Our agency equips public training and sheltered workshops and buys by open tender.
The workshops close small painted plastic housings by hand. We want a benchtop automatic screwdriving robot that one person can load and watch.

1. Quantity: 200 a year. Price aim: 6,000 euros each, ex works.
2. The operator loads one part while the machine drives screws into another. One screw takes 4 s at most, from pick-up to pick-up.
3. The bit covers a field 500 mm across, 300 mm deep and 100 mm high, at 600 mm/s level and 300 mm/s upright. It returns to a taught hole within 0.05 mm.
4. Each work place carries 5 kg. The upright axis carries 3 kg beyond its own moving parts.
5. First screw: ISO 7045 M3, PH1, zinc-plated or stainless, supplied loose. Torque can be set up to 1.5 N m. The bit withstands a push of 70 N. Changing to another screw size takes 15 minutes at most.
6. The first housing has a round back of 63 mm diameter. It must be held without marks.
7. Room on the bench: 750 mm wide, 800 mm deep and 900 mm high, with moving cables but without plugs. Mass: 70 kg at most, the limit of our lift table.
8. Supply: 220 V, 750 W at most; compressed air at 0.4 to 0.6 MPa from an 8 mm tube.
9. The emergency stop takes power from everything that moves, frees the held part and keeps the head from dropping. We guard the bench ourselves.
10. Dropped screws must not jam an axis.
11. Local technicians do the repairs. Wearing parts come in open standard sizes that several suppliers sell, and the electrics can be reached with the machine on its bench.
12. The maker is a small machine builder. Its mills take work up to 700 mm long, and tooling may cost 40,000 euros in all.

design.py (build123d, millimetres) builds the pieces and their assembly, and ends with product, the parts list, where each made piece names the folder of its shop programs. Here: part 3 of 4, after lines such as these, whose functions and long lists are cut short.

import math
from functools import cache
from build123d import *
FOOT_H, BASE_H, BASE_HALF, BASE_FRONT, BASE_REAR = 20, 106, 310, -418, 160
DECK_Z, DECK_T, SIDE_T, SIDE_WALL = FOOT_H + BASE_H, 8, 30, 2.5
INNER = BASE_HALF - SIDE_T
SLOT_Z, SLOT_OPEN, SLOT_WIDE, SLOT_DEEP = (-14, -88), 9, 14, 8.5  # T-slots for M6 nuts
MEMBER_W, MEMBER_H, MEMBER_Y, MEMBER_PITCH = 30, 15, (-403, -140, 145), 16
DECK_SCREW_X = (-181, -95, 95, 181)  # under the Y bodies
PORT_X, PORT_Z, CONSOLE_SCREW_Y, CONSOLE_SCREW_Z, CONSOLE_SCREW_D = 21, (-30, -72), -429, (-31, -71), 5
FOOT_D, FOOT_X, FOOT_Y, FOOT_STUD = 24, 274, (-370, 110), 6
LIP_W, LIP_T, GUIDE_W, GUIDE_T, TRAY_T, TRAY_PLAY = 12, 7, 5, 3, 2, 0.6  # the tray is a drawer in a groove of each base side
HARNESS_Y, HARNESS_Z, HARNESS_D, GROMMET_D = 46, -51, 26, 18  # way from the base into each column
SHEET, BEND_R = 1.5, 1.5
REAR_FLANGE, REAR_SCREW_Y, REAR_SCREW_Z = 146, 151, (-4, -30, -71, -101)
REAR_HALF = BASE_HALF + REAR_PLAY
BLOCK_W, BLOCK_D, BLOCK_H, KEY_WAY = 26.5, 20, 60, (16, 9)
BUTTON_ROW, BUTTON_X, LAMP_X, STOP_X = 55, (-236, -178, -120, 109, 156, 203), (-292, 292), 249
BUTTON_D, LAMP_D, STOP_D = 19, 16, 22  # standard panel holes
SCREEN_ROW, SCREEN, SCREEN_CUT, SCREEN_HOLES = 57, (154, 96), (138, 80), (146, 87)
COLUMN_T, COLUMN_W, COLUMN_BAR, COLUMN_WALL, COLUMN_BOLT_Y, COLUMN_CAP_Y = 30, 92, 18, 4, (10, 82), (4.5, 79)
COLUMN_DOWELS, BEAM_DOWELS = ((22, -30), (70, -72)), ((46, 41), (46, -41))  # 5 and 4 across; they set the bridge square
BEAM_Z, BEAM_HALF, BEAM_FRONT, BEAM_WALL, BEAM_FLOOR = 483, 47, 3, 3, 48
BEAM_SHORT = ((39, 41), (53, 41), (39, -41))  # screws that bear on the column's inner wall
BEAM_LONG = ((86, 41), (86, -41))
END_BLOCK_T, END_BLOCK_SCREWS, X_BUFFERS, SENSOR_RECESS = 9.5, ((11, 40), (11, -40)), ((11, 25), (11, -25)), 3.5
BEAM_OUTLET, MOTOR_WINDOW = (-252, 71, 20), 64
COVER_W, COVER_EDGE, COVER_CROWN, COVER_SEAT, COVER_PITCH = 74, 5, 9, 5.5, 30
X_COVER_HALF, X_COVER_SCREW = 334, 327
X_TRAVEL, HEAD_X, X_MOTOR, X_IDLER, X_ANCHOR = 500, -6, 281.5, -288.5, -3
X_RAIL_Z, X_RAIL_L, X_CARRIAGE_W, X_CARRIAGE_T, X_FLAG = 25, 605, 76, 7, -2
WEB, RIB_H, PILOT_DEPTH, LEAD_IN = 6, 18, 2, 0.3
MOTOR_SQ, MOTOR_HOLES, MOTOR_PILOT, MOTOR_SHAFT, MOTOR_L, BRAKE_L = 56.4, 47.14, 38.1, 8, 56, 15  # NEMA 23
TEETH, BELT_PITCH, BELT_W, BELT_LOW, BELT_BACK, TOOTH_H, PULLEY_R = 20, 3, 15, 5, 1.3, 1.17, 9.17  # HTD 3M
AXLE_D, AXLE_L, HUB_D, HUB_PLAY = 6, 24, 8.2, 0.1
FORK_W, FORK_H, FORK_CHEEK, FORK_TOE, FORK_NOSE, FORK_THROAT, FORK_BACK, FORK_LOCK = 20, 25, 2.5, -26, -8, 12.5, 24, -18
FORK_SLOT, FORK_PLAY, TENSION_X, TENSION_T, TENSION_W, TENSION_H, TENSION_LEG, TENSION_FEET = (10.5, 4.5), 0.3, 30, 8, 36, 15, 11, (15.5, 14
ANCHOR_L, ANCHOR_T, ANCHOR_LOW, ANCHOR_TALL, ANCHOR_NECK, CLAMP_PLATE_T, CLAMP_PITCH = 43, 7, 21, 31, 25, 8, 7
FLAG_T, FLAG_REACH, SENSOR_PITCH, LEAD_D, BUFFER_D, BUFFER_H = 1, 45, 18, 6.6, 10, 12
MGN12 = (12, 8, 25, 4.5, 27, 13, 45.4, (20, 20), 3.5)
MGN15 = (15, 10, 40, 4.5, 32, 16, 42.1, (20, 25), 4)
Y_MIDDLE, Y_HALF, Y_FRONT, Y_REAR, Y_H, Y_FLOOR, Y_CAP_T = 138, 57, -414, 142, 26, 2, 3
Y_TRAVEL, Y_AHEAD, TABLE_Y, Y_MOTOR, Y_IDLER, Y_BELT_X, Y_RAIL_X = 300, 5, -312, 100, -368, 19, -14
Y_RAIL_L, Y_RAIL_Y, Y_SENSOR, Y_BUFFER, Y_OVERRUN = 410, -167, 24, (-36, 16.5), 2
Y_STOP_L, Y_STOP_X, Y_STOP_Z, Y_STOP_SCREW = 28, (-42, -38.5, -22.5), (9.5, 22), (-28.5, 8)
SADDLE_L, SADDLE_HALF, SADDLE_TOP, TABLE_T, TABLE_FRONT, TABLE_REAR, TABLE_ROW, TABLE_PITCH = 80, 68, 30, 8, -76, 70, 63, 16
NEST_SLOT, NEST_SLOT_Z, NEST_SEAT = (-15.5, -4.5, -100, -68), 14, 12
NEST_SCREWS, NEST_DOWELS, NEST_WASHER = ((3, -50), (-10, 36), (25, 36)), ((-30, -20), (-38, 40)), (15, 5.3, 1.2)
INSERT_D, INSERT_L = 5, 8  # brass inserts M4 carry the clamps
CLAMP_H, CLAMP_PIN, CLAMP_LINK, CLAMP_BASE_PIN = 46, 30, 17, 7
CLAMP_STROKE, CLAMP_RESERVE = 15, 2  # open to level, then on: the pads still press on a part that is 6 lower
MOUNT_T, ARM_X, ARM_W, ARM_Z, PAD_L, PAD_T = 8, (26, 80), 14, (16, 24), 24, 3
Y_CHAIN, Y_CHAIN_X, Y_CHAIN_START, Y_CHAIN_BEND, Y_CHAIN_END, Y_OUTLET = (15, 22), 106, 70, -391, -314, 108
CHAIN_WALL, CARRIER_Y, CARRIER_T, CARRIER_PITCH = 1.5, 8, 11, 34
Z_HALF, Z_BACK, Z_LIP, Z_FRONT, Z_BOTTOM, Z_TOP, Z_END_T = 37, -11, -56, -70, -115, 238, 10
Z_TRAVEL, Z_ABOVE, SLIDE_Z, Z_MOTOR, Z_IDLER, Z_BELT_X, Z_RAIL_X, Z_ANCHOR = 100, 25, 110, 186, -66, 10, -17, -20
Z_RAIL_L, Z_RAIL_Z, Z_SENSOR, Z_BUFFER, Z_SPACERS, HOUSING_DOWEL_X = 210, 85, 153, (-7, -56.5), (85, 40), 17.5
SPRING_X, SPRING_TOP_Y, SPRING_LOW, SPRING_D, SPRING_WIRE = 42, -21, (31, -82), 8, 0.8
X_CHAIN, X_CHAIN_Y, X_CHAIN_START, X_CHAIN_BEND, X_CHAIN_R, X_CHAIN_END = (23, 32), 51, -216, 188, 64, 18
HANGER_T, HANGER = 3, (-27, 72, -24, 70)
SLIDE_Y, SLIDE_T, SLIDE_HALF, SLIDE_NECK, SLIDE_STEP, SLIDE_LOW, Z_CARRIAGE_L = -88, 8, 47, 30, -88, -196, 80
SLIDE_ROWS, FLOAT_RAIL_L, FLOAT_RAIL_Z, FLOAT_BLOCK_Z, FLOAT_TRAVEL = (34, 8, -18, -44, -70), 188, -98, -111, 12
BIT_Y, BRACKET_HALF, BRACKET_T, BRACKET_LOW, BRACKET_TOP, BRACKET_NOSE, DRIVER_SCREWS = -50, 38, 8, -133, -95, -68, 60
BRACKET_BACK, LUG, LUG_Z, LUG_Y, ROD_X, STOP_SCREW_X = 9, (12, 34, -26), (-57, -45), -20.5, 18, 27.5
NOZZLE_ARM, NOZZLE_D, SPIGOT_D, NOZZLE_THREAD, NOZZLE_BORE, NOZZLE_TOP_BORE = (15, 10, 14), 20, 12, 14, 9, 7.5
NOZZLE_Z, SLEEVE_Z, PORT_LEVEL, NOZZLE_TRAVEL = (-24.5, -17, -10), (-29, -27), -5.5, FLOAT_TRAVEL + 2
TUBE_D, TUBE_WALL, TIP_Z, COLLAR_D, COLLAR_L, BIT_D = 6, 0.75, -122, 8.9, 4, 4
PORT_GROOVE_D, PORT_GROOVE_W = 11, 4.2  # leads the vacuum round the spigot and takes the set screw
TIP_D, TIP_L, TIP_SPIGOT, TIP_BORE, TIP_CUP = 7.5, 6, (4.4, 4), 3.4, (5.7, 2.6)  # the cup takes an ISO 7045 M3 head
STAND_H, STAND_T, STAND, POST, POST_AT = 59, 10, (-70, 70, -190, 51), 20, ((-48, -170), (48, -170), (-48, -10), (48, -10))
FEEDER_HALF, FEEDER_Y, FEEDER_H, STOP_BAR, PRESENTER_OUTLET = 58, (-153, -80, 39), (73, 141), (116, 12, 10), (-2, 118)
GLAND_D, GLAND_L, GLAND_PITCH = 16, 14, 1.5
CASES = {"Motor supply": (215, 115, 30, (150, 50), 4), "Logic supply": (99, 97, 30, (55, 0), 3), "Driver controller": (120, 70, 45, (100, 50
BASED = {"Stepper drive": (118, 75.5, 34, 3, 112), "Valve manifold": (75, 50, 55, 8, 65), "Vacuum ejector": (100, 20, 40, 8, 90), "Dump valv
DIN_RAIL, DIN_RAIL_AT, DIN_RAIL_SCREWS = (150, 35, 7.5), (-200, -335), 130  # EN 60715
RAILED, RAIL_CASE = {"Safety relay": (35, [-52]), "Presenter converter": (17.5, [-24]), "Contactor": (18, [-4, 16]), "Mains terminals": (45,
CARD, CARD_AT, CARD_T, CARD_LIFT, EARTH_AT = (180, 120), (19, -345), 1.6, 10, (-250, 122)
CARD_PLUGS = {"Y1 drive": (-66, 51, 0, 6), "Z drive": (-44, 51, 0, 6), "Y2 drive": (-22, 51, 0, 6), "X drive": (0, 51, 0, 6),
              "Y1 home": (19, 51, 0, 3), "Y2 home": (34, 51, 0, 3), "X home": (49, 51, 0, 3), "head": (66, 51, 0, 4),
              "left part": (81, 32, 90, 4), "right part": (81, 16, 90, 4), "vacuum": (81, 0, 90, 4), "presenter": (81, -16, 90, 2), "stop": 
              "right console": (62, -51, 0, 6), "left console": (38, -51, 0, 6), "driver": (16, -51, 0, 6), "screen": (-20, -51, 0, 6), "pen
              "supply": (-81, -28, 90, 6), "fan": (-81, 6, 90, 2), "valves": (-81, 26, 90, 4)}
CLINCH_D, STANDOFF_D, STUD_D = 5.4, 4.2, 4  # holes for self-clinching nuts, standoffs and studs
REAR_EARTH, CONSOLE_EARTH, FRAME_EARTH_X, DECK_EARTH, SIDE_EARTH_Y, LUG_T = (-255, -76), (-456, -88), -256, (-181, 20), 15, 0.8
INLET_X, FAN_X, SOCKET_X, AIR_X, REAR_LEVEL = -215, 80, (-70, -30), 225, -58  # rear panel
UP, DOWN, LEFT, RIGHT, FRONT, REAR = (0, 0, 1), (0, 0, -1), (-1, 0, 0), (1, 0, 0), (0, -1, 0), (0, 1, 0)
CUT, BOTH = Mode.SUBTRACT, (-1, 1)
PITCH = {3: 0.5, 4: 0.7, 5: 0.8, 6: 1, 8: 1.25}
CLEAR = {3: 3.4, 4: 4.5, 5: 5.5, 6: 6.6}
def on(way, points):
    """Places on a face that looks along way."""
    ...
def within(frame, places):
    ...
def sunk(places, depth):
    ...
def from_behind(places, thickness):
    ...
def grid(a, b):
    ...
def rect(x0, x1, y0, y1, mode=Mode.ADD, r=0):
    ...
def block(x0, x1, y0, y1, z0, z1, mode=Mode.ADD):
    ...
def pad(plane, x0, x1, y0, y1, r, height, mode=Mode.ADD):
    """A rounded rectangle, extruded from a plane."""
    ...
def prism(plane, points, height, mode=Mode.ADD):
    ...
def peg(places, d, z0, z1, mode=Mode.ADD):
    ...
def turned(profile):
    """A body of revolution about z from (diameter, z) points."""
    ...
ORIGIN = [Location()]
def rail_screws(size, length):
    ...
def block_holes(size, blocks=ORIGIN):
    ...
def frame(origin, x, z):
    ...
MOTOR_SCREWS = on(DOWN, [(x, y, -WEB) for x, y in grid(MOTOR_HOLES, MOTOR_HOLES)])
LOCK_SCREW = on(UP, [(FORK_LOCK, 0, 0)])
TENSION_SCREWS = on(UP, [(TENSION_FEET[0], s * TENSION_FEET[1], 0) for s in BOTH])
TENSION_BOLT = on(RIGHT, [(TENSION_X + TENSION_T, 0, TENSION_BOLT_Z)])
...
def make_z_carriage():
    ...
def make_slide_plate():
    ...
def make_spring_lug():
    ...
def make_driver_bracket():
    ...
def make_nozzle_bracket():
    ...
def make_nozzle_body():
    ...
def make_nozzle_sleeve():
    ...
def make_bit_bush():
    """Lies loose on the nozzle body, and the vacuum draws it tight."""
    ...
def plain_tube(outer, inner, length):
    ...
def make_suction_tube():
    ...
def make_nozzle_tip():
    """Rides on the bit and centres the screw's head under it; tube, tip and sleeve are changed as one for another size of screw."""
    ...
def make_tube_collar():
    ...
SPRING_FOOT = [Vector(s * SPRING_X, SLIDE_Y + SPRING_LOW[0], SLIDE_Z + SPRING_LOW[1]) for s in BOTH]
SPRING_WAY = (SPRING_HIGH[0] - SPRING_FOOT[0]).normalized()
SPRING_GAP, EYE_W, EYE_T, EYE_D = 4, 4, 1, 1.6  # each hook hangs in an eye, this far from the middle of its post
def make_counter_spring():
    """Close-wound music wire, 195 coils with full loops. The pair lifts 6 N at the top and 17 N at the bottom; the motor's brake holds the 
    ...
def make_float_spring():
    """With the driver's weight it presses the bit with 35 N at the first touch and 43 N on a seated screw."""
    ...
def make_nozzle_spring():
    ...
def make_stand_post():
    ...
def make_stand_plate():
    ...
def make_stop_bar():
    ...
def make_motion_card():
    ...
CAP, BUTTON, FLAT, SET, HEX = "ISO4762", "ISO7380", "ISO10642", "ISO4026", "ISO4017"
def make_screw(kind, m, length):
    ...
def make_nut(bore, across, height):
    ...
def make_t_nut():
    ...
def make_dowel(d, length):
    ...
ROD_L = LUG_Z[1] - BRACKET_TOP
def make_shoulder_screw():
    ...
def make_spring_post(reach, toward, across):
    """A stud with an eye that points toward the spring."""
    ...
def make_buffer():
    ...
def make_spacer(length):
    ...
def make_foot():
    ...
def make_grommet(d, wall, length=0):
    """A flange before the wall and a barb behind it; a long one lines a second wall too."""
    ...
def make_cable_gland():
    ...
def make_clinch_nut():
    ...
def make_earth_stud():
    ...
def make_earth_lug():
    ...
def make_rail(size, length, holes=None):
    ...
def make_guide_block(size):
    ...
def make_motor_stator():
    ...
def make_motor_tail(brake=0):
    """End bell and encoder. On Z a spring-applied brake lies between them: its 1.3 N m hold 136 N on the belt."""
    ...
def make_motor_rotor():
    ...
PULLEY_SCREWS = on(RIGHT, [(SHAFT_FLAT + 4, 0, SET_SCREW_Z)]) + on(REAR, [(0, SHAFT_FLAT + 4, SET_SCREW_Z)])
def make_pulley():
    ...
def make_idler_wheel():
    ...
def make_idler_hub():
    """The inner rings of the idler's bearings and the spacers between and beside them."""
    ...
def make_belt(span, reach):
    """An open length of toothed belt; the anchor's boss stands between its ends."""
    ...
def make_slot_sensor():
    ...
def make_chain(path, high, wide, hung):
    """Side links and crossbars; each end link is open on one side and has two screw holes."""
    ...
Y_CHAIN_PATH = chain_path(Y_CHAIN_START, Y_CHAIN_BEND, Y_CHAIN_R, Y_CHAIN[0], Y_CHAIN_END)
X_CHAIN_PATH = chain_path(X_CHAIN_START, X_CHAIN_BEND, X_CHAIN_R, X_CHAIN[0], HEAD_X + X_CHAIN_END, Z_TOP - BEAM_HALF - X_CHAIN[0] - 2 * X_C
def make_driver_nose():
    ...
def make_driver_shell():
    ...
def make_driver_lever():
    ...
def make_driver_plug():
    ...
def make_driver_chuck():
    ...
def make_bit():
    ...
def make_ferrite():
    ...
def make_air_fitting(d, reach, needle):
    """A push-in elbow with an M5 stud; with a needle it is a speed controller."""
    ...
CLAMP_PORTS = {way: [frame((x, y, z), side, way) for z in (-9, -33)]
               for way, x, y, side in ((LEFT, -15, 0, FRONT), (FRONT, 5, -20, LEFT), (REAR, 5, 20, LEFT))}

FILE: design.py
def make_clamp_cylinder():
    with BuildPart() as body:
        pad(Plane.XY, -15, 25, -20, 20, 5, -CLAMP_H)
        for s in BOTH:  # grooves for reed switches
            for x in (-5, 15):
                block(x - 1.5, x + 1.5, s * 18.5, s * 20, -CLAMP_H, 0, CUT)
        block(CLAMP_LINK - 5, CLAMP_LINK + 5, -6, 6, 0, CLAMP_BASE_PIN)
        lug = on(REAR, [(CLAMP_LINK, 0, CLAMP_BASE_PIN)])
        peg(lug, 10, -6, 6)
        peg(lug, 4.06, -6, 6, CUT)
        peg(ORIGIN, 10.06, -CLAMP_STROKE - 20, 0, CUT)
        peg(CLAMP_HOLES, CLEAR[4], -CLAMP_H, 0, CUT)
        for z in (-4, -CLAMP_H):
            peg(CLAMP_HOLES, 7.5, z, z + 4, CUT)
        peg([p for ports in CLAMP_PORTS.values() for p in ports], 5, -5.5, 0, CUT)
    return body.part


def make_clamp_rod():
    with BuildPart() as rod:
        peg(ORIGIN, 10, -20, CLAMP_PIN)
        pin = on(REAR, [(0, 0, CLAMP_PIN)])
        for s in BOTH:
            block(-6, 6, s * 2.5, s * 6, CLAMP_PIN - 8, CLAMP_PIN, CUT)
        peg(pin, 10, -2.5, 2.5)
        peg(pin, 4, -6, 6)
    return rod.part


def make_clamp_lever():
    with BuildPart() as lever:
        block(0, 46, -6, 6, CLAMP_PIN - 6, CLAMP_PIN + 6)
        peg(on(REAR, [(0, 0, CLAMP_PIN)]), 12, -6, 6)
        block(-7, 8.5, -2.6, 2.6, 0, 2 * CLAMP_PIN, CUT)
        peg(on(REAR, [(x, 0, CLAMP_PIN) for x in (0, CLAMP_LINK)]), 4.06, -6, 6, CUT)
        peg(LEVER_THREADS, 4, -10, 0, CUT)
    return lever.part


def make_clamp_link():
    with BuildPart() as link:
        for y in (-6.1, 8.6):
            with BuildSketch(Plane.XZ.offset(-y)), Locations((CLAMP_LINK, (CLAMP_PIN + CLAMP_BASE_PIN) / 2)):
                SlotCenterToCenter(CLAMP_PIN - CLAMP_BASE_PIN, 10, rotation=90)
            extrude(amount=2.5)
        peg(on(REAR, [(CLAMP_LINK, 0, z) for z in (CLAMP_BASE_PIN, CLAMP_PIN)]), 4, -9.4, 9.4)
    return link.part


def make_screwed_block(length, width, height, holes):
    """A small unit with through holes: the part sensor, the air splitter."""
    with BuildPart() as unit:
        pad(Plane.XY, -width / 2, width / 2, -length / 2, length / 2, 2, height)
        peg([Pos(x, y, 0) for x, y in holes], CLEAR[3], 0, height, CUT)
    return unit.part


FEEDER_SIDE_SCREWS = ((22, 134), (-63, 134), (-68, 82), (-98, 66), (22, 16), (-143, 16), (35, 32))


def feeder_profile(more):
    (front, step, rear), (low, high) = FEEDER_Y, FEEDER_H
    with BuildSketch() as profile:
        Polygon((front - more, 0), (rear + more, 0), (rear + more, high + more), (step - more, high + more), (step - more, low + more), (front - more, low + more), align=None)
        fillet(profile.vertices().group_by(Axis.Y)[-1], 6)
    return profile.sketch


def make_presenter_housing():
    (front, step, rear), (low, high), half = FEEDER_Y, FEEDER_H, FEEDER_HALF - 2
    with BuildPart() as housing:
        extrude(Plane.YZ.offset(-half) * feeder_profile(0), 2 * half)
        block(-half, half, front, front + 1, 37, 38.5, CUT)  # seam of the front cover
        block(-16, 30, step, step + 25, low, low + 18, CUT)  # where the rail comes out
        pad(Plane.XY.offset(high), -46, 46, step + 14, rear - 12, 3, -1.5, CUT)  # seat of the hopper's lid
        block(-44, 44, step + 30, rear - 16, 40, high, CUT)  # hopper
        peg(sunk(FEEDER_SCREWS, STAND_T), 4, -10, 0, CUT)
        for s in BOTH:
            peg(on((s, 0, 0), [(s * half, y, z) for y, z in FEEDER_SIDE_SCREWS]), 3, -6, 0, CUT)
    return housing.part


def make_presenter_side():
    with BuildPart() as side:
        extrude(Plane.YZ * feeder_profile(0), 2)
        peg(on(RIGHT, [(0, y, z) for y, z in FEEDER_SIDE_SCREWS]), CLEAR[3], 0, 2, CUT)
    return side.part


def make_presenter_lid():
    with BuildPart() as lid:
        pad(Plane.XY.offset(FEEDER_H[1] - 1.5), -45, 45, FEEDER_Y[1] + 15, FEEDER_Y[2] - 13, 3, 3)
    return lid.part


def make_presenter_knob():
    with BuildPart() as knob:
        turned([(0, 0), (10, 0), (10, 2), (17, 3), (15, 6), (0, 7)])
    return knob.part


def make_presenter_display():
    with BuildPart() as display:
        pad(Plane.XZ.offset(-FEEDER_Y[1]), 6, 48, 103, 133, 1.5, 1.5)
    return display.part


PICK_UP_Y = SLIDE_Y + BIT_Y


def make_presenter_head():
    """Rail, hold-down bracket, notched disc and the two halves of its light beam."""
    low, disc = FEEDER_H[0], PICK_UP_Y + 14
    with BuildPart() as head:
        pad(Plane.XY.offset(low), -34, 34, FEEDER_Y[0] + 2, disc + 18, 3, 1)
        peg([Pos(0, disc, low)], 30, 1, 3)
        for x, y in ((0, -14), (14, 0), (-14, 0)):
            peg([Pos(x, disc + y, low)], 3.2, 1, 3, CUT)
        for s in BOTH:
            block(s * 18, s * 30, PICK_UP_Y - 6, PICK_UP_Y + 6, low, low + 6)
            block(s * 1.65, s * 4.5, disc + 15, FEEDER_Y[1] + 20, low, low + 5)
        block(4, 22, FEEDER_Y[1] - 22, FEEDER_Y[1] - 3, low, low + 17)
        block(-3, 12, FEEDER_Y[1] - 18, FEEDER_Y[1] - 6, low + 8, low + 26)
    return head.part


def make_presenter_gate():
    with BuildPart() as gate:
        pad(Plane.XZ.offset(-FEEDER_Y[0]), -16, 14, FEEDER_H[0] - 24, FEEDER_H[0], 1.5, 2)
        block(-6, 4, FEEDER_Y[0] - 2, FEEDER_Y[0], FEEDER_H[0] - 12, FEEDER_H[0], CUT)
        peg(on(FRONT, [(x - 1, FEEDER_Y[0] - 2, FEEDER_H[0] - 12 + z) for x, z in grid(21, 15)]), 4.5, 0, 1.2)
    return gate.part


# ---------------------------------------------------------------- bought: electrics
def make_panel_button(d, head, length):
    with BuildPart() as button:
        turned([(0, -length), (d - 3, -length), (d - 3, -14), (d, -14), (d, 0), (head, 0), (head, 0.8), (head - 3, 2.2), (d - 4, 2.2), (d - 4, 1.5),
                (d - 5, 1.5), (d - 6, 2.6), (0, 3)])
    return button.part


def make_stop_guard():
    with BuildPart() as guard:
        turned([(0, -42), (STOP_D - 2, -42), (STOP_D - 2, -14), (STOP_D, -14), (STOP_D, 0), (50, 0), (50, 4), (44, 6), (42, 22), (37, 22), (37, 6), (0, 6)])
        block(-30, 30, -13, 13, 8, 22, CUT)
    return guard.part


def make_stop_mushroom():
    with BuildPart() as mushroom:
        turned([(0, 6), (20, 6), (20, 15), (30, 16), (30, 24), (26, 28), (14, 30), (0, 30.5)])
    return mushroom.part


def make_screen_case():
    with BuildPart() as case:
        pad(Plane.XY, -SCREEN[0] / 2, SCREEN[0] / 2, -SCREEN[1] / 2, SCREEN[1] / 2, 3, 6)
        chamfer(case.edges().group_by(Axis.Z)[-1], 1.5)
        pad(Plane.XY, 0.5 - SCREEN_CUT[0] / 2, SCREEN_CUT[0] / 2 - 0.5, 0.5 - SCREEN_CUT[1] / 2, SCREEN_CUT[1] / 2 - 0.5, 2, -26)
        block(-56, 59, -34, 35, 3, 6, CUT)
        peg([Pos(67, y, 6) for y in (-9, 4, 17)], 3, -0.6, 0, CUT)  # status lights
        peg(sunk(SCREEN_SCREWS, SHEET), 3, -4.5, 0, CUT)  # brass inserts
    return case.part


def make_screen_glass():
    with BuildPart() as glass:
        block(-56, 59, -34, 35, 3, 4.5)
    return glass.part


LEDGE_W, LEDGE_DROP = 14, 12  # the step on which a unit's terminals lie


def make_cased_unit(name):
    """A vented case with its terminals at one end and threads in its base."""
    length, width, height, _, m = CASES[name]
    with BuildPart() as unit:
        block(-length / 2, length / 2, -width / 2, width / 2, 0, height)
        block(-length / 2, LEDGE_W - length / 2, -width / 2, width / 2, height - LEDGE_DROP, height, CUT)
        with Locations((LEDGE_W / 2, 0, height)), GridLocations(12, 0, int(length // 16), 1):
            Box(5, width / 2, 3, mode=CUT)
        peg(case_threads(name), m, -4, 0, CUT)
    return unit.part

def make_based_unit(name):
    """A drive or a valve on its base, and a drive's plugs lie along one side."""
    length, width, height, thick, pitch = BASED[name]
    with BuildPart() as unit:
        block(-length / 2, length / 2, -width / 2, width / 2, 0, thick)
        block(5 - pitch / 2, pitch / 2 - 5, -width / 2, width / 2, thick, height)
        if name == "Stepper drive":
            block(-length / 2, length / 2, width / 2 - LEDGE_W, width / 2, height - LEDGE_DROP, height, CUT)
        peg(two_holes(pitch), CLEAR[4], 0, thick, CUT)
    return unit.part


def make_din_rail():
    length, width, height = DIN_RAIL
    with BuildPart() as rail:
        with BuildSketch(Plane.XZ.offset(-length / 2)):
            rect(-13.5, 13.5, 0, height)
            rect(-width / 2, width / 2, height - 1, height)
            rect(-12.5, 12.5, 1, height, CUT)
        extrude(amount=length)
        peg(within(Rot(0, 0, 90), two_holes(DIN_RAIL_SCREWS)), 5.2, 0, 1, CUT)
    return rail.part


def make_railed_unit(name):
    """Its spring clip grips under the rail's flanges, and its terminals lie on both shoulders."""
    half, (length, nose, shoulder, top) = RAILED[name][0] / 2, RAIL_CASE
    with BuildPart() as unit:
        block(-length / 2, length / 2, -half, half, -4, shoulder)
        block(-nose / 2, nose / 2, -half, half, shoulder, top)
        block(-DIN_RAIL[1] / 2, DIN_RAIL[1] / 2, -half, half, -1, 0, CUT)
        block(-16, 16, -half, half, -4, 0, CUT)
    return unit.part


def make_mains_inlet():
    with BuildPart() as inlet:
        pad(Plane.XY, -25, 25, -27, 27, 4, 2.5)
        pad(Plane.XY, -13.5, 13.5, -23.5, 23.5, 2, -28)
        pad(Plane.XY.offset(2.5), -12, 12, -22, -5, 3, -16, CUT)  # IEC 60320 C14
        peg([Pos(x, y, 0) for x, y in ((-7, -15), (0, -11), (7, -15))], 2.5, -13.5, -1)
        block(-10, 10, -2, 5, 2.5, 4)  # fuse drawer
        prism(Plane.YZ.offset(-9), [(9, 2.5), (22, 2.5), (22, 7), (9, 4)], 18)  # switch
        peg(INLET_SCREWS, CLEAR[3], 0, 2.5, CUT)
    return inlet.part


def make_data_socket(wide, high, r):
    with BuildPart() as socket:
        pad(Plane.XY, -15.5, 15.5, -6.3, 6.3, 1.5, 1)
        pad(Plane.XY.offset(-10), -8.4, 8.4, -4.2, 4.2, 2, 16)
        pad(Plane.XY.offset(6), -wide / 2, wide / 2, -high / 2, high / 2, r, -8, CUT)
        peg(SOCKET_SCREWS, 5.5, -3, 0)
        peg(SOCKET_SCREWS, 3, -3, 1, CUT)
    return socket.part


def make_fan():
    with BuildPart() as fan:
        pad(Plane.XY, -30, 30, -30, 30, 4, 15)
        peg(ORIGIN, 57, 0, 15, CUT)
        peg(ORIGIN, 24, 1, 15)
        with Locations((0, 0, 14)):
            Box(58, 3, 2)
        with Locations((0, 0, 7)), PolarLocations(18.5, 7):
            Box(16, 12, 1, rotation=(35, 0, 0))
        peg(FAN_SCREWS, CLEAR[3], 0, 15, CUT)
    return fan.part


def make_filter_regulator():
    with BuildPart() as unit:
        pad(Plane.XY, -25, 25, 2, 18, 2, 2.5)
        block(-13, 13, -2, 22, 0, 27)
        upright = on(REAR, [(0, 0, 14.5)])
        peg(upright, 22, -42, 0)  # bowl
        peg(upright, 20, 22, 48)  # knob
        peg([Pos(0, 10, 0)], 24, 27, 34)  # gauge
        inlet = on(LEFT, [(-13, 10, 14.5)])
        peg(inlet, 13, 0, 4)  # push-in port for the shop's 8 mm air tube
        peg(inlet, 8, -10, 4, CUT)
        peg(AIR_SCREWS, CLEAR[3], 0, 2.5, CUT)
    return unit.part


# ---------------------------------------------------------------- assembly
COPIES, SCREW_SIZES = {}, {}


def fit(name, shape, carriers, places=ORIGIN):
    """Copies of a piece at these places on each carrier, a (body, frame) pair."""
    spots = [(body, at * p) for body, at in carriers for p in places]
    COPIES.setdefault(name, []).extend(spots)
    return [at * shape for _, at in spots]


def screws(name, kind, m, length, carriers, places):
    SCREW_SIZES[name] = (kind, m, length)
    return fit(name, make_screw(kind, m, length), carriers, places)


def at(carriers, place, body=None):
    return [(body or own, f * place) for own, f in carriers]


def copies(name, share=0, of=1):
    """The names of a piece's copies, or of one of so many equal shares of them."""
    each = len(COPIES[name]) // of
    return [f"{name}-{k + 1}" for k in range(share * each, (share + 1) * each)]


def put(names, way, travel, share=0, of=1):
    """A step of the order; what comes first has no travel."""
    some = [c for name in names.split(", ") for c in ([name] if name[0] == "@" else copies(name, share, of))]
    return {"put": some, "from": list(way), "travel": travel} if travel else {"put": some}


def axis_of(place):
    return [round(v, 4) + 0 for v in place.z_axis.direction]


def spot(place):
    return [round(v, 3) + 0 for v in place.position]


def place_of(copy):
    name, _, number = copy.rpartition("-")
    return COPIES[name][int(number) - 1][1]


def drive_in(name, share=0, of=1, travel=None, back=False):
    """Steps that bring these copies in along their own axes."""
    ways = {}
    for copy in copies(name, share, of):
        ways.setdefault(tuple((-v if back else v) + 0 for v in axis_of(place_of(copy))), []).append(copy)
    return [{"put": some, "from": list(way), "travel": travel or SCREW_SIZES[name][2] + 1} for way, some in ways.items()]


def group(name, *steps):
    return {"group": name, "steps": list(steps)}


def threads(places, d, depth, male=False, pitch=None):
    return [{"male": male, "d": d, "pitch": pitch or PITCH[d], "from": spot(p), "to": spot(p * Pos(0, 0, -depth))} for p in places]


def lead(d, finish, *stops):
    """A cable through these corners, each rounded; a name among them says which body carries the next ones."""
    body, corners = "frame", []
    for stop in stops:
        if isinstance(stop, str):
            body = stop
        else:
            corners.append((body, Vector(stop)))
    legs = [b[1] - a[1] for a, b in zip(corners, corners[1:])]
    through = [(*corners[0], legs[0])]
    for k, ((body, p), a, b) in enumerate(zip(corners[1:], legs, legs[1:])):
        cut = min(5 * d, a.length * (0.48 if k else 0.9), b.length * (0.48 if k < len(legs) - 2 else 0.9))
        through += [(body, p, a + b)] if a.get_angle(b) < 25 else [(body, p - a.normalized() * cut, a), (body, p + b.normalized() * cut, b)]
    through.append((*corners[-1], legs[-1]))
    return {"d": d, "finish": finish, "through": [[b, [round(v, 1) for v in p], [round(v, 3) for v in w.normalized()]] for b, p, w in through]}


def rise(point, by=16):
    """The first two corners of a cable that leaves a terminal upward."""
    return [Vector(point), Vector(point) + Vector(0, 0, by)]


def terminal(name, along, unit=0, by=18, side=1):
    """Where a lead or tube leaves a unit on the tray, counted along its row of terminals."""
    if name in RAILED:
        place = railed_at(name)[unit] * Pos(side * (RAIL_CASE[0] / 2 - 9), along, RAIL_CASE[2])
    elif name in CASES:
        place = unit_at(name)[unit] * Pos((LEDGE_W - CASES[name][0]) / 2, along, CASES[name][2] - LEDGE_DROP)
    else:
        _, width, height, *_ = BASED[name]
        place = unit_at(name)[unit] * Pos(along, *(((width - LEDGE_W) / 2, height - LEDGE_DROP) if name == "Stepper drive" else (0, height)))
    return rise(place.position + Vector(0, 0, FOOT_H + LIP_T), by)


def card_plug(name, by=16):
    x, y = CARD_PLUGS[name][:2]
    return rise((CARD_AT[0] + x, CARD_AT[1] + y, FOOT_H + LIP_T + TRAY_T + CARD_LIFT + CARD_T + 7), by)


def into(corners):
    return corners[::-1]


def made(name, material, finish, **more):
    return {name: {"folder": name.lower().replace(" ", "_"), "material": material, "finish": finish, **more}}


def bought(what, material, *parts, **more):
    """A bought unit; each part is its name, finish, grams and threads."""
    return {name: {"bought": what, "material": material, "finish": finish, "grams": grams, **({"threads": sum(cut, [])} if cut else {}), **more}
            for name, finish, grams, *cut in parts}


if __name__ == "__main__":
    SIDES, TABLES = ("left", "right"), ("left table", "right table")
    base = [("frame", Pos(0, 0, DECK_Z))]
    left, right = (at(base, Pos(s * BASE_HALF, 0, 0)) for s in BOTH)
    tray = at(base, Pos(0, 0, TRAY_Z))
    beam = [("frame", Pos(0, 0, BEAM_Z))]
    head = at(beam, Pos(HEAD_X, 0, 0), "X carriage")
    slide = at(head, Pos(0, SLIDE_Y, SLIDE_Z), "Z slide")
    floating = at(slide, Location(), "float")
    driver, spindle = at(floating, DRIVER_AT), at(floating, DRIVER_AT, "spindle")
    nozzle = at(slide, Pos(0, BIT_Y, SLIDE_LOW))
    stand = at(base, Pos(HEAD_X, 0, STAND_H + STAND_T))
    modules = [("frame", Pos(s * Y_MIDDLE, 0, DECK_Z)) for s in BOTH]
    saddles = [(table, f * Pos(0, TABLE_Y, 0)) for table, (_, f) in zip(TABLES, modules)]
    tables = at(saddles, Pos(0, 0, SADDLE_TOP + TABLE_T))
    carriers = [(b, f * Pos(s * Y_CHAIN_X, CARRIER_Y, 0) * Rot(0, 0, 90 - 90 * s)) for (b, f), s in zip(tables, BOTH)]
    rear_clamps, front_clamps = at(tables, REAR_CLAMP_AT), [(b, f * p) for (b, f), p in zip(tables, FRONT_CLAMP_AT)]
    clamps = rear_clamps + front_clamps
    CLAMPS = [f"{side} {end} clamp" for end in ("rear", "front") for side in SIDES]
    rods, levers, links = ([(f"{name} {part}", f) for name, (_, f) in zip(CLAMPS, clamps)] for part in ("rod", "lever", "link"))
    AXES, CARRIAGES = ("Y1", "Y2", "X", "Z"), (*TABLES, "X carriage", "Z slide")
    SPANS, REACHES = (Y_SPAN, Y_SPAN, X_SPAN, Z_SPAN), (Y_REACH, Y_REACH, X_REACH, Z_REACH)
    drives = at(modules, Y_DRIVE) + at(beam, X_DRIVE) + at(head, Z_DRIVE)
    idlers = [(b, f * Pos(span, 0, 0)) for (b, f), span in zip(drives, SPANS)]
    DEGREES_A_MM = 360 / (TEETH * BELT_PITCH)
    in_mesh = lambda feed: Rot(0, 0, (BELT_PITCH / 2 - feed) % BELT_PITCH * DEGREES_A_MM)
    rotors = [(f"{axis} rotor", f * in_mesh(reach)) for axis, (_, f), reach in zip(AXES, drives, REACHES)]
    wheels = [(f"{axis} idler", f * in_mesh(reach + span)) for axis, (_, f), reach, span in zip(AXES, idlers, REACHES, SPANS)]
    anchors = [(carriage, f * Pos(reach, 0, 0)) for carriage, (_, f), reach in zip(CARRIAGES, drives, REACHES)]
    flags = at(anchors[:2], FLAG_ON_ANCHOR) + at(head, X_FLAG_AT) + at(anchors[3:], FLAG_ON_ANCHOR)
    end_blocks = at(beam, Pos(-BASE_HALF, 0, 0)) + at(beam, Pos(BASE_HALF - END_BLOCK_T, 0, 0))
    x_cover = at(beam, frame((0, 0, 0), RIGHT, FRONT))
    z_cover = at(head, frame((0, Z_FRONT, Z_BOTTOM + Z_COVER_HALF), UP, FRONT))
    z_top = at(head, Pos(0, 0, Z_TOP - Z_END_T))
    hanger = at(head, Pos(0, 0, Z_TOP))
    screen = at(base, on_slope([0], SCREEN_ROW)[0])
    console_blocks = (at(left, Pos(SHEET, BASE_FRONT, sum(PORT_Z) / 2)) + at(right, Pos(-SHEET, BASE_FRONT, sum(PORT_Z) / 2) * Rot(0, 180, 0)))
    y_caps = [frame((0, Y_FRONT, 0), RIGHT, FRONT), frame((0, Y_REAR, 0), LEFT, REAR)]
    outside = lambda x, points, up=0: [p for s in BOTH for p in on((s, 0, 0), [(s * x, y, z + up) for y, z in points])]
    nut_seats = lambda xs: from_behind(on_slope(xs), SHEET)
    spring_seats = [frame(low + SPRING_WAY * SPRING_GAP, RIGHT, SPRING_WAY) for low in SPRING_FOOT]
    facing = lambda places, way: [frame(p.position, way, axis_of(p)) for p in places]
    lug_top = lambda x, up=0: [Pos(x, LUG_Y, LUG_Z[1] + up)]
    # Earth points: studs on the tray, the rear panel and the console; screws in a cross member, the deck and both base sides
    earths = [frame((*EARTH_AT, TRAY_Z + TRAY_T), RIGHT, UP), frame((REAR_EARTH[0], REAR_FACE - SHEET, REAR_EARTH[1]), UP, FRONT),
              frame((BASE_HALF - SHEET, *CONSOLE_EARTH), REAR, LEFT), frame((FRAME_EARTH_X, MEMBER_Y[2], -DECK_T - MEMBER_H), FRONT, DOWN),
              frame((*DECK_EARTH, -DECK_T), FRONT, DOWN), *[frame((s * INNER, SIDE_EARTH_Y, PORT_Z[0]), FRONT, (-s, 0, 0)) for s in BOTH]]
    STOP_SCREW_L = 45
    FERRITE = Plane(origin=(HEAD_X, -79, 737), z_dir=(0, 38, 14)).location

    assembly = Compound(children=[
        *fit("Left base side", make_left_base_side(), left),  # Left base side
        *fit("Right base side", make_right_base_side(), right),  # Right base side
        *fit("Cross member", make_cross_member(), base, [Pos(0, y, -DECK_T) for y in MEMBER_Y]),  # Cross member
        *screws("Member screw", CAP, 5, 30, base, outside(BASE_HALF - SLOT_DEEP, [(y + s * MEMBER_PITCH / 2, SLOT_Z[0]) for y in MEMBER_Y for s in BOTH])),  # Member screw
        *fit("Deck", make_deck(), base),  # Deck
        *screws("Deck screw", CAP, 5, 20, base, on(DOWN, [(x, y, -DECK_T - MEMBER_H) for x in DECK_SCREW_X for y in MEMBER_Y])),  # Deck screw
        *fit("Deck grommet", make_grommet(GROMMET_D, DECK_T), base, [Pos(s * (Y_MIDDLE + Y_CHAIN_X), Y_OUTLET, 0) for s in BOTH]),  # Deck grommet
        *fit("Cable gland", make_cable_gland(), base, [Pos(*PRESENTER_OUTLET, 0)]),  # Cable gland
        *fit("Gland nut", make_nut(GLAND_D, 19, 3), base, on(DOWN, [(*PRESENTER_OUTLET, -DECK_T)])),  # Gland nut
        *fit("Harness grommet", make_grommet(HARNESS_D, SIDE_WALL, SIDE_T), base, [p for s in BOTH for p in on((-s, 0, 0), [(s * INNER, HARNESS_Y, HARNESS_Z)])]),  # Harness grommet
        *fit("Foot", make_foot(), base, on(DOWN, [(s * FOOT_X, y, -BASE_H) for s in BOTH for y in FOOT_Y])),  # Foot
        *fit("Console block", make_console_block(), console_blocks),  # Console block
        *screws("Console block screw", CAP, 5, 20, base, on(FRONT, [(s * (BASE_HALF - PORT_X), BASE_FRONT - BLOCK_D + 9, z) for s in BOTH for z in PORT_Z])),  # Console block screw
        *fit("Console skirt", make_console_skirt(), base),  # Console skirt
        *fit("Console panel", make_console_panel(), base),  # Console panel
        *fit("Console floor", make_console_floor(), base),  # Console floor
        *screws("Console screw", BUTTON, 4, 8, base, outside(BASE_HALF, [(CONSOLE_SCREW_Y, z) for z in CONSOLE_SCREW_Z])),  # Console screw
        *fit("Touchscreen", make_screen_case(), screen),  # Touchscreen
        *fit("Touchscreen glass", make_screen_glass(), screen),  # Touchscreen glass
        *screws("Screen screw", BUTTON, 3, 5, screen, SCREEN_SCREWS),  # Screen screw
        *fit("Push button", make_panel_button(BUTTON_D, 22, 30), base, on_slope(BUTTON_X)),  # Push button
        *fit("Button nut", make_nut(BUTTON_D, 22, 3), base, nut_seats(BUTTON_X)),  # Button nut
        *fit("Pass lamp", make_panel_button(LAMP_D, 18, 24), base, on_slope(LAMP_X)),  # Pass lamp
        *fit("Lamp nut", make_nut(LAMP_D, 19, 3), base, nut_seats(LAMP_X)),  # Lamp nut
        *fit("Emergency stop", make_stop_guard(), base, on_slope([STOP_X])),  # Emergency stop
        *fit("Emergency stop button", make_stop_mushroom(), base, on_slope([STOP_X])),  # Emergency stop button
        *fit("Stop nut", make_nut(STOP_D, 26, 4), base, nut_seats([STOP_X])),  # Stop nut
        *fit("Tray", make_tray(), tray),  # Tray
        *screws("Tray screw", BUTTON, 4, 8, base, TRAY_SCREWS),  # Tray screw
        *fit("Tray nut", make_clinch_nut(), base, from_behind(TRAY_SCREWS, SHEET + TRAY_T)),  # Tray nut
        *fit("Motor supply", make_cased_unit("Motor supply"), tray, unit_at("Motor supply")),  # Motor supply
        *fit("Logic supply", make_cased_unit("Logic supply"), tray, unit_at("Logic supply")),  # Logic supply
        *fit("Driver controller", make_cased_unit("Driver controller"), tray, unit_at("Driver controller")),  # Driver controller
        *screws("Case screw", BUTTON, 4, 5, tray, sunk(case_screws(4), -TRAY_T)),  # Case screw
        *screws("Small case screw", BUTTON, 3, 5, tray, sunk(case_screws(3), -TRAY_T)),  # Small case screw
        *fit("Stepper drive", make_based_unit("Stepper drive"), tray, unit_at("Stepper drive")),  # Stepper drive
        *screws("Drive screw", BUTTON, 4, 8, tray, sunk(base_screws(3), -3)),  # Drive screw
        *fit("Valve manifold", make_based_unit("Valve manifold"), tray, unit_at("Valve manifold")),  # Valve manifold
        *fit("Vacuum ejector", make_based_unit("Vacuum ejector"), tray, unit_at("Vacuum ejector")),  # Vacuum ejector
        *fit("Dump valve", make_based_unit("Dump valve"), tray, unit_at("Dump valve")),  # Dump valve
        *screws("Valve screw", CAP, 4, 12, tray, sunk(base_screws(8), -8)),  # Valve screw
        *fit("DIN rail", make_din_rail(), tray, [DIN_RAIL_ON]),  # DIN rail
        *screws("DIN rail screw", BUTTON, 4, 6, tray, sunk(RAIL_FIXINGS, -1)),  # DIN rail screw
        *fit("Safety relay", make_railed_unit("Safety relay"), tray, railed_at("Safety relay")),  # Safety relay
        *fit("Presenter converter", make_railed_unit("Presenter converter"), tray, railed_at("Presenter converter")),  # Presenter converter
        *fit("Contactor", make_railed_unit("Contactor"), tray, railed_at("Contactor")),  # Contactor
        *fit("Mains terminals", make_railed_unit("Mains terminals"), tray, railed_at("Mains terminals")),  # Mains terminals
        *fit("Module nut", make_clinch_nut(), tray, from_behind(TRAY_NUTS, TRAY_T)),  # Module nut
        *fit("Earth stud", make_earth_stud(), base, [p * Pos(0, 0, -t) for p, t in zip(earths, (TRAY_T, SHEET, SHEET))]),  # Earth stud
        *fit("Earth washer", plain_tube(8, 4.3, LUG_T), base, earths),  # Earth washer
        *fit("Earth lug", make_earth_lug(), base, sunk(earths, -LUG_T)),  # Earth lug
        *fit("Earth nut", make_nut(4, 7, 3.2), base, sunk(earths[:3], -2 * LUG_T)),  # Earth nut
        *screws("Earth screw", BUTTON, 4, 8, base, sunk(earths[3:], -2 * LUG_T)),  # Earth screw
        *fit("Card standoff", plain_tube(STANDOFF_D, 3, TRAY_T + CARD_LIFT), tray, CARD_POSTS),  # Card standoff
        *fit("Motion card", make_motion_card(), tray, [Pos(*CARD_AT, TRAY_T + CARD_LIFT)]),  # Motion card
        *screws("Card screw", BUTTON, 3, 6, tray, sunk(CARD_POSTS, -TRAY_T - CARD_LIFT - CARD_T)),  # Card screw
        *fit("Rear panel", make_rear_panel(), base),  # Rear panel
        *screws("Rear panel screw", BUTTON, 3, 6, base, outside(REAR_HALF + SHEET, [(REAR_SCREW_Y, z) for z in REAR_SCREW_Z])),  # Rear panel screw
        *fit("Mains inlet", make_mains_inlet(), base, [on_rear(INLET_X)]),  # Mains inlet
        *fit("Filter regulator", make_filter_regulator(), base, [on_rear(AIR_X)]),  # Filter regulator
        *fit("Air grommet", make_grommet(14, SHEET), base, [on_rear(AIR_X - 38) * Pos(0, 10, 0)]),  # Air grommet
        *screws("Inlet screw", BUTTON, 3, 8, base, sunk(REAR_SCREWS[:4], -2.5)),  # Inlet screw
        *fit("Pendant socket", make_data_socket(15.2, 6.8, 1.5), base, sunk([on_rear(SOCKET_X[0])], SHEET + 1)),  # Pendant socket
        *fit("USB socket", make_data_socket(12.5, 5.1, 0.6), base, sunk([on_rear(SOCKET_X[1])], SHEET + 1)),  # USB socket
        *screws("Socket screw", BUTTON, 3, 6, base, REAR_SCREWS[4:]),  # Socket screw
        *fit("Fan", make_fan(), base, from_behind([on_rear(FAN_X)], SHEET)),  # Fan
        *screws("Fan screw", BUTTON, 3, 20, base, within(on_rear(FAN_X), FAN_SCREWS)),  # Fan screw
        *fit("Panel nut", make_nut(3, 5.5, 2.4), base, from_behind(REAR_SCREWS[:4], SHEET) + from_behind(within(on_rear(FAN_X), FAN_SCREWS), SHEET + 15)),  # Panel nut

        *fit("Left column", make_left_column(), left),  # Left column
        *fit("Right column", make_right_column(), right),  # Right column
        *fit("Column dowel", make_dowel(5, 10), base, outside(BASE_HALF - 2 * SIDE_WALL, COLUMN_DOWELS)),  # Column dowel
        *fit("T-nut", make_t_nut(), base, [frame((s * (BASE_HALF - SIDE_WALL), y, z), UP, (s, 0, 0)) for s in BOTH for y in COLUMN_BOLT_Y for z in SLOT_Z]),  # T-nut
        *screws("Column bolt", CAP, 6, 30, base, outside(BASE_HALF + COLUMN_T - 7, [(y, z) for y in COLUMN_BOLT_Y for z in SLOT_Z])),  # Column bolt
        *fit("Column cap", make_column_cap(), beam, [Pos(s * (BASE_HALF + COLUMN_T / 2), 0, BEAM_HALF) for s in BOTH]),  # Column cap
        *screws("Column cap screw", BUTTON, 3, 6, beam, [Pos(s * (BASE_HALF + COLUMN_T / 2), y, BEAM_HALF + SHEET) for s in BOTH for y in COLUMN_CAP_Y]),  # Column cap screw
        *fit("Beam", make_beam(), beam),  # Beam
        *fit("Beam dowel", make_dowel(4, 10), beam, outside(BASE_HALF - 6, BEAM_DOWELS)),  # Beam dowel
        *screws("Long beam screw", CAP, 4, 30, beam, outside(BASE_HALF + COLUMN_T - 7, BEAM_LONG + END_BLOCK_SCREWS)),  # Long beam screw
        *screws("Short beam screw", CAP, 4, 12, beam, outside(BASE_HALF + COLUMN_WALL, BEAM_SHORT)),  # Short beam screw
        *fit("Beam end block", make_beam_end_block(), end_blocks),  # Beam end block
        *fit("Beam grommet", make_grommet(BEAM_OUTLET[2], BEAM_WALL), beam, [Pos(*BEAM_OUTLET[:2], BEAM_HALF)]),  # Beam grommet
        *fit("Beam cover", make_beam_cover(), x_cover),  # Beam cover
        *screws("Beam cover screw", BUTTON, 4, 12, x_cover, sunk(cover_screws(X_COVER_SCREW), COVER_CROWN - COVER_SEAT)),  # Beam cover screw
        *fit("X rail", make_rail(MGN12, X_RAIL_L), beam, X_RAILS),  # X rail
        *screws("X rail screw", CAP, 3, 8, beam, [rail * p for rail in X_RAILS for p in rail_screws(MGN12, X_RAIL_L)]),  # X rail screw
        *fit("X block", make_guide_block(MGN12), head, X_BLOCKS),  # X block
        *fit("X carriage", make_x_carriage(), head),  # X carriage
        *fit("Housing dowel", make_dowel(4, 10), head, sunk(HOUSING_DOWELS, 5)),  # Housing dowel
        *screws("X block screw", CAP, 3, 10, head, sunk(block_holes(MGN12, X_BLOCKS), -X_CARRIAGE_T)),  # X block screw
        *screws("X anchor screw", FLAT, 3, 16, anchors[2:3], sunk(ANCHOR_SCREWS, -ANCHOR_TALL - X_CARRIAGE_T)),  # X anchor screw
        *fit("X chain", make_chain(X_CHAIN_PATH, *X_CHAIN, True), beam, [frame((0, X_CHAIN_Y, BEAM_HALF), RIGHT, FRONT)]),  # X chain
        *screws("X chain foot screw", BUTTON, 3, 6, beam, [Pos(X_CHAIN_START + 7, X_CHAIN_Y + y, BEAM_HALF + CHAIN_WALL) for y, _ in CHAIN_END]),  # X chain foot screw
        *screws("X chain end screw", BUTTON, 3, 5, hanger, from_behind(HANGER_CHAIN, HANGER_T + CHAIN_WALL)),  # X chain end screw

        *fit("Motor", make_motor_stator(), drives[:3], [Pos(0, 0, -WEB)]),  # Motor
        *fit("Motor encoder", make_motor_tail(), drives[:3], [Pos(0, 0, -WEB)]),  # Motor encoder
        *fit("Motor rotor", make_motor_rotor(), rotors[:3], [Pos(0, 0, -WEB)]),  # Motor rotor
        *fit("Z motor", make_motor_stator(), drives[3:], [Pos(0, 0, -WEB)]),  # Z motor
        *fit("Z motor brake", make_motor_tail(BRAKE_L), drives[3:], [Pos(0, 0, -WEB)]),  # Z motor brake
        *fit("Z motor rotor", make_motor_rotor(), rotors[3:], [Pos(0, 0, -WEB)]),  # Z motor rotor
        *screws("Motor screw", CAP, 4, 12, drives, sunk(MOTOR_SCREWS, -5)),  # Motor screw
        *fit("Pulley", make_pulley(), rotors),  # Pulley
        *screws("Pulley set screw", SET, 3, 4, rotors, PULLEY_SCREWS),  # Pulley set screw
        *fit("Idler fork", make_idler_fork(), idlers),  # Idler fork
        *screws("Fork lock screw", BUTTON, 4, 8, idlers, sunk(LOCK_SCREW, -FORK_CHEEK)),  # Fork lock screw
        *fit("Idler axle", make_dowel(AXLE_D, AXLE_L), idlers, [Pos(0, 0, (FORK_H - AXLE_L) / 2)]),  # Idler axle
        *fit("Idler wheel", make_idler_wheel(), wheels),  # Idler wheel
        *fit("Idler hub", make_idler_hub(), idlers),  # Idler hub
        *fit("Tension block", make_tension_block(), idlers),  # Tension block
        *screws("Tension block screw", CAP, 4, 20, idlers, sunk(TENSION_SCREWS, -TENSION_H)),  # Tension block screw
        *screws("Tension bolt", HEX, 4, 20, idlers, TENSION_BOLT),  # Tension bolt
        *fit("Y belt", make_belt(Y_SPAN, Y_REACH), drives[:2]),  # Y belt
        *fit("X belt", make_belt(X_SPAN, X_REACH), drives[2:3]),  # X belt
        *fit("Z belt", make_belt(Z_SPAN, Z_REACH), drives[3:]),  # Z belt
        *fit("Low belt anchor", make_low_belt_anchor(), anchors[:2]),  # Low belt anchor
        *fit("Tall belt anchor", make_tall_belt_anchor(), anchors[2:]),  # Tall belt anchor
        *fit("Belt clamp plate", make_belt_clamp_plate(), anchors, [CLAMP_PLATE_AT]),  # Belt clamp plate
        *screws("Belt clamp screw", FLAT, 3, 8, at(anchors, CLAMP_PLATE_AT), sunk(FLAG_SCREWS, -CLAMP_PLATE_T)),  # Belt clamp screw
        *fit("Home flag", make_home_flag(), flags),  # Home flag
        *screws("Flag screw", BUTTON, 3, 6, flags, sunk(FLAG_SCREWS, -FLAG_T)),  # Flag screw
        *fit("Home sensor", make_slot_sensor(), at(modules, Y_HOME) + at(end_blocks[:1], X_HOME) + at(head, Z_HOME)),  # Home sensor
        *screws("Y sensor screw", BUTTON, 3, 10, at(modules, Y_HOME), sunk(SENSOR_SCREWS, -2.5)),  # Y sensor screw
        *screws("Sensor screw", BUTTON, 3, 8, at(end_blocks[:1], X_HOME) + at(head, Z_HOME), sunk(SENSOR_SCREWS, -2.5)),  # Sensor screw

        *fit("Y stop block", make_y_stop_block(), modules, Y_STOPS),  # Y stop block
        *screws("Y stop screw", CAP, 4, 25, modules, sunk(Y_STOP_HOLES, Y_FLOOR + Y_STOP_RECESS - Y_STOP_Z[1])),  # Y stop screw
        *fit("Lower buffer spacer", make_spacer(Z_SPACERS[0]), head, Z_SPACER_AT[:1]),  # Lower buffer spacer
        *fit("Upper buffer spacer", make_spacer(Z_SPACERS[1]), head, Z_SPACER_AT[1:]),  # Upper buffer spacer
        *fit("End buffer", make_buffer(), modules, [stop * face for stop, face in zip(Y_STOPS, Y_STOP_FACES)]),  # End buffer
        *fit("End buffer", make_buffer(), beam, [p for s in BOTH for p in on((-s, 0, 0), [(s * (BASE_HALF - END_BLOCK_T), y, z) for y, z in X_BUFFERS])]),  # End buffer
        *fit("End buffer", make_buffer(), head, [p * Pos(0, 0, length) for p, length in zip(Z_SPACER_AT, Z_SPACERS)]),  # End buffer

        *fit("Y body", make_y_body(), modules),  # Y body
        *screws("Y body screw", BUTTON, 3, 8, modules, Y_BODY_SCREWS),  # Y body screw
        *fit("Y rail", make_rail(MGN15, Y_RAIL_L), modules, [Y_RAIL]),  # Y rail
        *screws("Y rail screw", CAP, 3, 12, at(modules, Y_RAIL), rail_screws(MGN15, Y_RAIL_L)),  # Y rail screw
        *fit("Y block", make_guide_block(MGN15), saddles, Y_BLOCKS),  # Y block
        *fit("Y saddle", make_y_saddle(), saddles),  # Y saddle
        *screws("Y block screw", FLAT, 3, 8, saddles, SADDLE_BLOCK_SCREWS),  # Y block screw
        *screws("Y anchor screw", FLAT, 3, 10, saddles, SADDLE_ANCHOR_SCREWS),  # Y anchor screw
        *fit("Y cover", make_y_cover(), modules),  # Y cover
        *fit("Y end cap", make_y_end_cap(), modules, y_caps),  # Y end cap
        *screws("Y cap screw", BUTTON, 3, 10, modules, [cap * Pos(x, y, Y_CAP_T) for cap in y_caps for x, y in Y_CAP_HOLES]),  # Y cap screw
        *fit("Table", make_table(), tables),  # Table
        *screws("Table screw", FLAT, 4, 16, tables, TABLE_SCREWS),  # Table screw
        *fit("Nest dowel", make_dowel(6, 14), tables, [Pos(x, y, -TABLE_T) for x, y in NEST_DOWELS]),  # Nest dowel
        *fit("Nest", make_nest(), tables),  # Nest
        *fit("Nest insert", plain_tube(INSERT_D, 4, -INSERT_L), tables, NEST_INSERTS),  # Nest insert
        *fit("Nest washer", plain_tube(*NEST_WASHER), tables, [Pos(x, y, NEST_SEAT) for x, y in NEST_SCREWS]),  # Nest washer
        *screws("Nest screw", CAP, 5, 20, tables, [Pos(x, y, NEST_SEAT + NEST_WASHER[2]) for x, y in NEST_SCREWS]),  # Nest screw
        *fit("Part sensor", make_screwed_block(20, 8, 8, [(0, 0)]), tables, [PART_SENSOR]),  # Part sensor
        *screws("Part sensor screw", BUTTON, 3, 16, tables, sunk([PART_SENSOR], -8)),  # Part sensor screw
        *fit("Clamp cylinder", make_clamp_cylinder(), clamps),  # Clamp cylinder
        *fit("Clamp rod", make_clamp_rod(), rods),  # Clamp rod
        *fit("Clamp lever", make_clamp_lever(), levers),  # Clamp lever
        *fit("Clamp link", make_clamp_link(), links),  # Clamp link
        *fit("Clamp arm", make_clamp_arm(), levers),  # Clamp arm
        *screws("Clamp arm screw", CAP, 4, 12, levers, sunk(ARM_SCREWS, 4.2)),  # Clamp arm screw
        *fit("Clamp pad", make_clamp_pad(), levers, [Pos(ARM_X[1], 0, ARM_Z[0] - PAD_T)]),  # Clamp pad
        *screws("Clamp screw", CAP, 4, 50, rear_clamps, sunk(CLAMP_HOLES, 4)),  # Clamp screw
        *screws("Clamp screw", CAP, 4, 50, front_clamps, from_behind(CLAMP_HOLES, CLAMP_H - 4)),  # Clamp screw
        *fit("Clamp mount", make_clamp_mount(), front_clamps),  # Clamp mount
        *screws("Clamp mount screw", CAP, 4, 12, front_clamps, sunk(MOUNT_SCREWS, 4 - MOUNT_T)),  # Clamp mount screw
        *fit("Speed controller", make_air_fitting(9, 15, True), [(b, f * p) for (b, f), way in zip(clamps, (LEFT, LEFT, FRONT, REAR)) for p in CLAMP_PORTS[way]]),  # Speed controller
        *fit("Chain carrier", make_chain_carrier(), carriers),  # Chain carrier
        *screws("Chain carrier screw", CAP, 4, 12, carriers, sunk(CARRIER_SCREWS, 5)),  # Chain carrier screw
        *fit("Air splitter", make_screwed_block(13, 20, 12, CHAIN_END), (splitters := [(b, Pos(0, CARRIER_PITCH / 2, CARRIER_T) * f) for b, f in carriers])),  # Air splitter
        *screws("Air splitter screw", BUTTON, 3, 20, splitters, [Pos(x, y, 12) for x, y in CHAIN_END]),  # Air splitter screw
        *fit("Y chain", make_chain(Y_CHAIN_PATH, *Y_CHAIN, False), base, [frame((s * (Y_MIDDLE + Y_CHAIN_X), 0, 0), REAR, RIGHT) for s in BOTH]),  # Y chain
        *screws("Y chain screw", BUTTON, 3, 6, base, [Pos(s * (Y_MIDDLE + Y_CHAIN_X) + x, Y_CHAIN_START - 7, CHAIN_WALL) for s in BOTH for x, _ in CHAIN_END]),  # Y chain screw
        *screws("Y chain screw", BUTTON, 3, 6, [(b, Pos(0, -CARRIER_PITCH, CHAIN_WALL) * f) for b, f in splitters], [Pos(x, y, 0) for x, y in CHAIN_END]),  # Y chain screw

        *fit("Z housing", make_z_housing(), head),  # Z housing
        *screws("Z housing screw", CAP, 4, 12, head, HOUSING_SCREWS),  # Z housing screw
        *fit("Z rail", make_rail(MGN12, Z_RAIL_L), head, [Z_RAIL]),  # Z rail
        *screws("Z rail screw", CAP, 3, 8, at(head, Z_RAIL), rail_screws(MGN12, Z_RAIL_L)),  # Z rail screw
        *fit("Z bottom plate", make_z_bottom_plate(), head, [Pos(0, 0, Z_BOTTOM)]),  # Z bottom plate
        *fit("Z top plate", make_z_top_plate(), z_top),  # Z top plate
        *screws("Z end screw", BUTTON, 3, 16, head, [p for way, z in ((DOWN, Z_BOTTOM), (UP, Z_TOP)) for p in on(way, [(x, y, z) for x, y in Z_END_HOLES])]),  # Z end screw
        *fit("Z cover", make_z_cover(), z_cover),  # Z cover
        *screws("Z cover screw", BUTTON, 4, 12, z_cover, sunk(cover_screws(Z_COVER_HALF - Z_END_T / 2), COVER_CROWN - COVER_SEAT)),  # Z cover screw
        *fit("Chain hanger", make_chain_hanger(), hanger),  # Chain hanger
        *screws("Chain hanger screw", BUTTON, 4, 10, hanger, sunk(HANGER_SCREWS, -HANGER_T)),  # Chain hanger screw
        *fit("Upper spring post", make_spring_post(SPRING_X - Z_HALF, RIGHT, UP), z_top, facing(TOP_POSTS, -SPRING_WAY)),  # Upper spring post
        *fit("Lower spring post", make_spring_post(SPRING_LOW[0] - SLIDE_T, (SPRING_WAY.Z, 0, SPRING_WAY.Y), REAR), slide, facing(LOW_POSTS, UP)),  # Lower spring post
        *fit("Counter spring", make_counter_spring(), head, spring_seats),  # Counter spring
        *fit("Z block", make_guide_block(MGN12), slide, Z_BLOCKS),  # Z block
        *fit("Z carriage", make_z_carriage(), slide),  # Z carriage
        *screws("Z block screw", CAP, 3, 20, slide, sunk(block_holes(MGN12, Z_BLOCKS), -Z_CARRIAGE_T)),  # Z block screw
        *screws("Z anchor screw", CAP, 3, 25, anchors[3:], sunk(ANCHOR_SCREWS, -ANCHOR_TALL - Z_CARRIAGE_T)),  # Z anchor screw
        *fit("Slide plate", make_slide_plate(), slide),  # Slide plate
        *screws("Slide plate screw", CAP, 4, 10, slide, sunk(SLIDE_SCREWS[:6], 4.2)),  # Slide plate screw
        *fit("Float rail", make_rail(MGN15, (FLOAT_RAIL_Z - SLIDE_LOW, FLOAT_RAIL_L + SLIDE_LOW - FLOAT_RAIL_Z), FLOAT_HOLES), slide, [FLOAT_RAIL]),  # Float rail
        *screws("Float rail screw", CAP, 3, 12, at(slide, FLOAT_RAIL), sunk(FLOAT_HOLES, MGN15[3] - MGN15[1])),  # Float rail screw
        *fit("Spring lug", make_spring_lug(), slide),  # Spring lug
        *screws("Spring lug screw", FLAT, 4, 16, slide, LUG_SCREWS),  # Spring lug screw
        *fit("Float stop screw", make_screw(SET, 4, STOP_SCREW_L), slide, lug_top(STOP_SCREW_X, STOP_SCREW_L + FLOAT_TRAVEL - ROD_L)),  # Float stop screw
        *fit("Float stop nut", make_nut(4, 7, 3.2), slide, [lug_top(STOP_SCREW_X)[0] * Rot(0, 0, 30)]),  # Float stop nut
        *fit("Height sensor", make_slot_sensor(), slide, [HEIGHT_SENSOR]),  # Height sensor
        *screws("Height sensor screw", BUTTON, 3, 8, at(slide, HEIGHT_SENSOR), sunk(SENSOR_SCREWS, -2.5)),  # Height sensor screw
        *fit("Float spring", make_float_spring(), slide, lug_top(ROD_X, -ROD_L)),  # Float spring
        *fit("Spring rod", make_shoulder_screw(), floating, lug_top(ROD_X, -ROD_L)),  # Spring rod
        *fit("Float block", make_guide_block(MGN15), floating, [FLOAT_BLOCK]),  # Float block
        *fit("Driver bracket", make_driver_bracket(), floating),  # Driver bracket
        *screws("Driver bracket screw", CAP, 3, 12, floating, sunk(block_holes(MGN15, [FLOAT_BLOCK]), -BRACKET_BACK)),  # Driver bracket screw
        *screws("Height pin", CAP, 3, 20, floating, HEIGHT_PIN),  # Height pin
        *fit("Screwdriver nose", make_driver_nose(), driver),  # Screwdriver nose
        *fit("Screwdriver shell", make_driver_shell(), driver),  # Screwdriver shell
        *fit("Screwdriver lever", make_driver_lever(), driver, [Rot(0, 0, -30)]),  # Screwdriver lever
        *fit("Screwdriver plug", make_driver_plug(), driver),  # Screwdriver plug
        *fit("Screwdriver chuck", make_driver_chuck(), spindle),  # Screwdriver chuck
        *fit("Bit", make_bit(), spindle),  # Bit
        *screws("Screwdriver screw", CAP, 4, 12, driver, sunk(FLANGE_SCREWS, -5)),  # Screwdriver screw
        *fit("Ferrite", make_ferrite(), [("X carriage", FERRITE)]),  # Ferrite
        *fit("Nozzle bracket", make_nozzle_bracket(), nozzle),  # Nozzle bracket
        *screws("Nozzle bracket screw", CAP, 4, 20, nozzle, sunk(NOZZLE_ARM_SCREWS, -NOZZLE_ARM[1])),  # Nozzle bracket screw
        *fit("Nozzle body", make_nozzle_body(), nozzle),  # Nozzle body
        *screws("Nozzle set screw", SET, 4, 8, nozzle, on(LEFT, [(-PORT_GROOVE_D / 2 - 8, 0, PORT_LEVEL)])),  # Nozzle set screw
        *fit("Bit bush", make_bit_bush(), nozzle),  # Bit bush
        *fit("Nozzle sleeve", make_nozzle_sleeve(), nozzle),  # Nozzle sleeve
        *fit("Nozzle spring", make_nozzle_spring(), nozzle, [Pos(0, 0, SLEEVE_Z[1] + COLLAR_L)]),  # Nozzle spring
        *fit("Suction tube", make_suction_tube(), at(nozzle, Pos(0, 0, TIP_Z + TIP_L), "nozzle")),  # Suction tube
        *fit("Nozzle tip", make_nozzle_tip(), at(nozzle, Pos(0, 0, TIP_Z), "nozzle")),  # Nozzle tip
        *fit("Tube collar", make_tube_collar(), at(nozzle, Pos(0, 0, SLEEVE_Z[1]), "nozzle")),  # Tube collar
        *fit("Vacuum fitting", make_air_fitting(9, 13, False), nozzle, [frame((NOZZLE_ARM[0], 0, PORT_LEVEL), REAR, RIGHT)]),  # Vacuum fitting

        *fit("Stand post", make_stand_post(), base, [Pos(HEAD_X + x, y, 0) for x, y in POST_AT]),  # Stand post
        *screws("Post foot screw", CAP, 5, 20, base, on(DOWN, [(HEAD_X + x, y, -DECK_T) for x, y in POST_AT])),  # Post foot screw
        *fit("Stand plate", make_stand_plate(), stand),  # Stand plate
        *screws("Post top screw", CAP, 5, 16, stand, [Pos(x, y, -5.5) for x, y in POST_AT]),  # Post top screw
        *fit("Stop bar", make_stop_bar(), stand, STOP_BAR_AT),  # Stop bar
        *screws("Stop bar screw", BUTTON, 4, 16, stand, [bar * p for bar in STOP_BAR_AT for p in sunk(STOP_BAR_SCREWS, -STOP_BAR[2])]),  # Stop bar screw
        *fit("Presenter housing", make_presenter_housing(), stand),  # Presenter housing
        *fit("Presenter side", make_presenter_side(), stand, [Pos(x, 0, 0) for x in (-FEEDER_HALF, FEEDER_HALF - 2)]),  # Presenter side
        *screws("Presenter side screw", BUTTON, 3, 6, stand, outside(FEEDER_HALF, FEEDER_SIDE_SCREWS)),  # Presenter side screw
        *fit("Presenter lid", make_presenter_lid(), stand),  # Presenter lid
        *fit("Presenter knob", make_presenter_knob(), stand, [Pos(12, -12, FEEDER_H[1] + 1.5)]),  # Presenter knob
        *fit("Presenter display", make_presenter_display(), stand),  # Presenter display
        *fit("Presenter head", make_presenter_head(), stand),  # Presenter head
        *fit("Presenter gate", make_presenter_gate(), stand),  # Presenter gate
        *screws("Presenter screw", CAP, 4, 16, stand, FEEDER_SCREWS),  # Presenter screw
    ])

    EXTRUDED, PLATE, STEEL, STAINLESS = "aluminium 6063-T6", "aluminium 6061-T6", "steel DC01", "stainless steel 304"
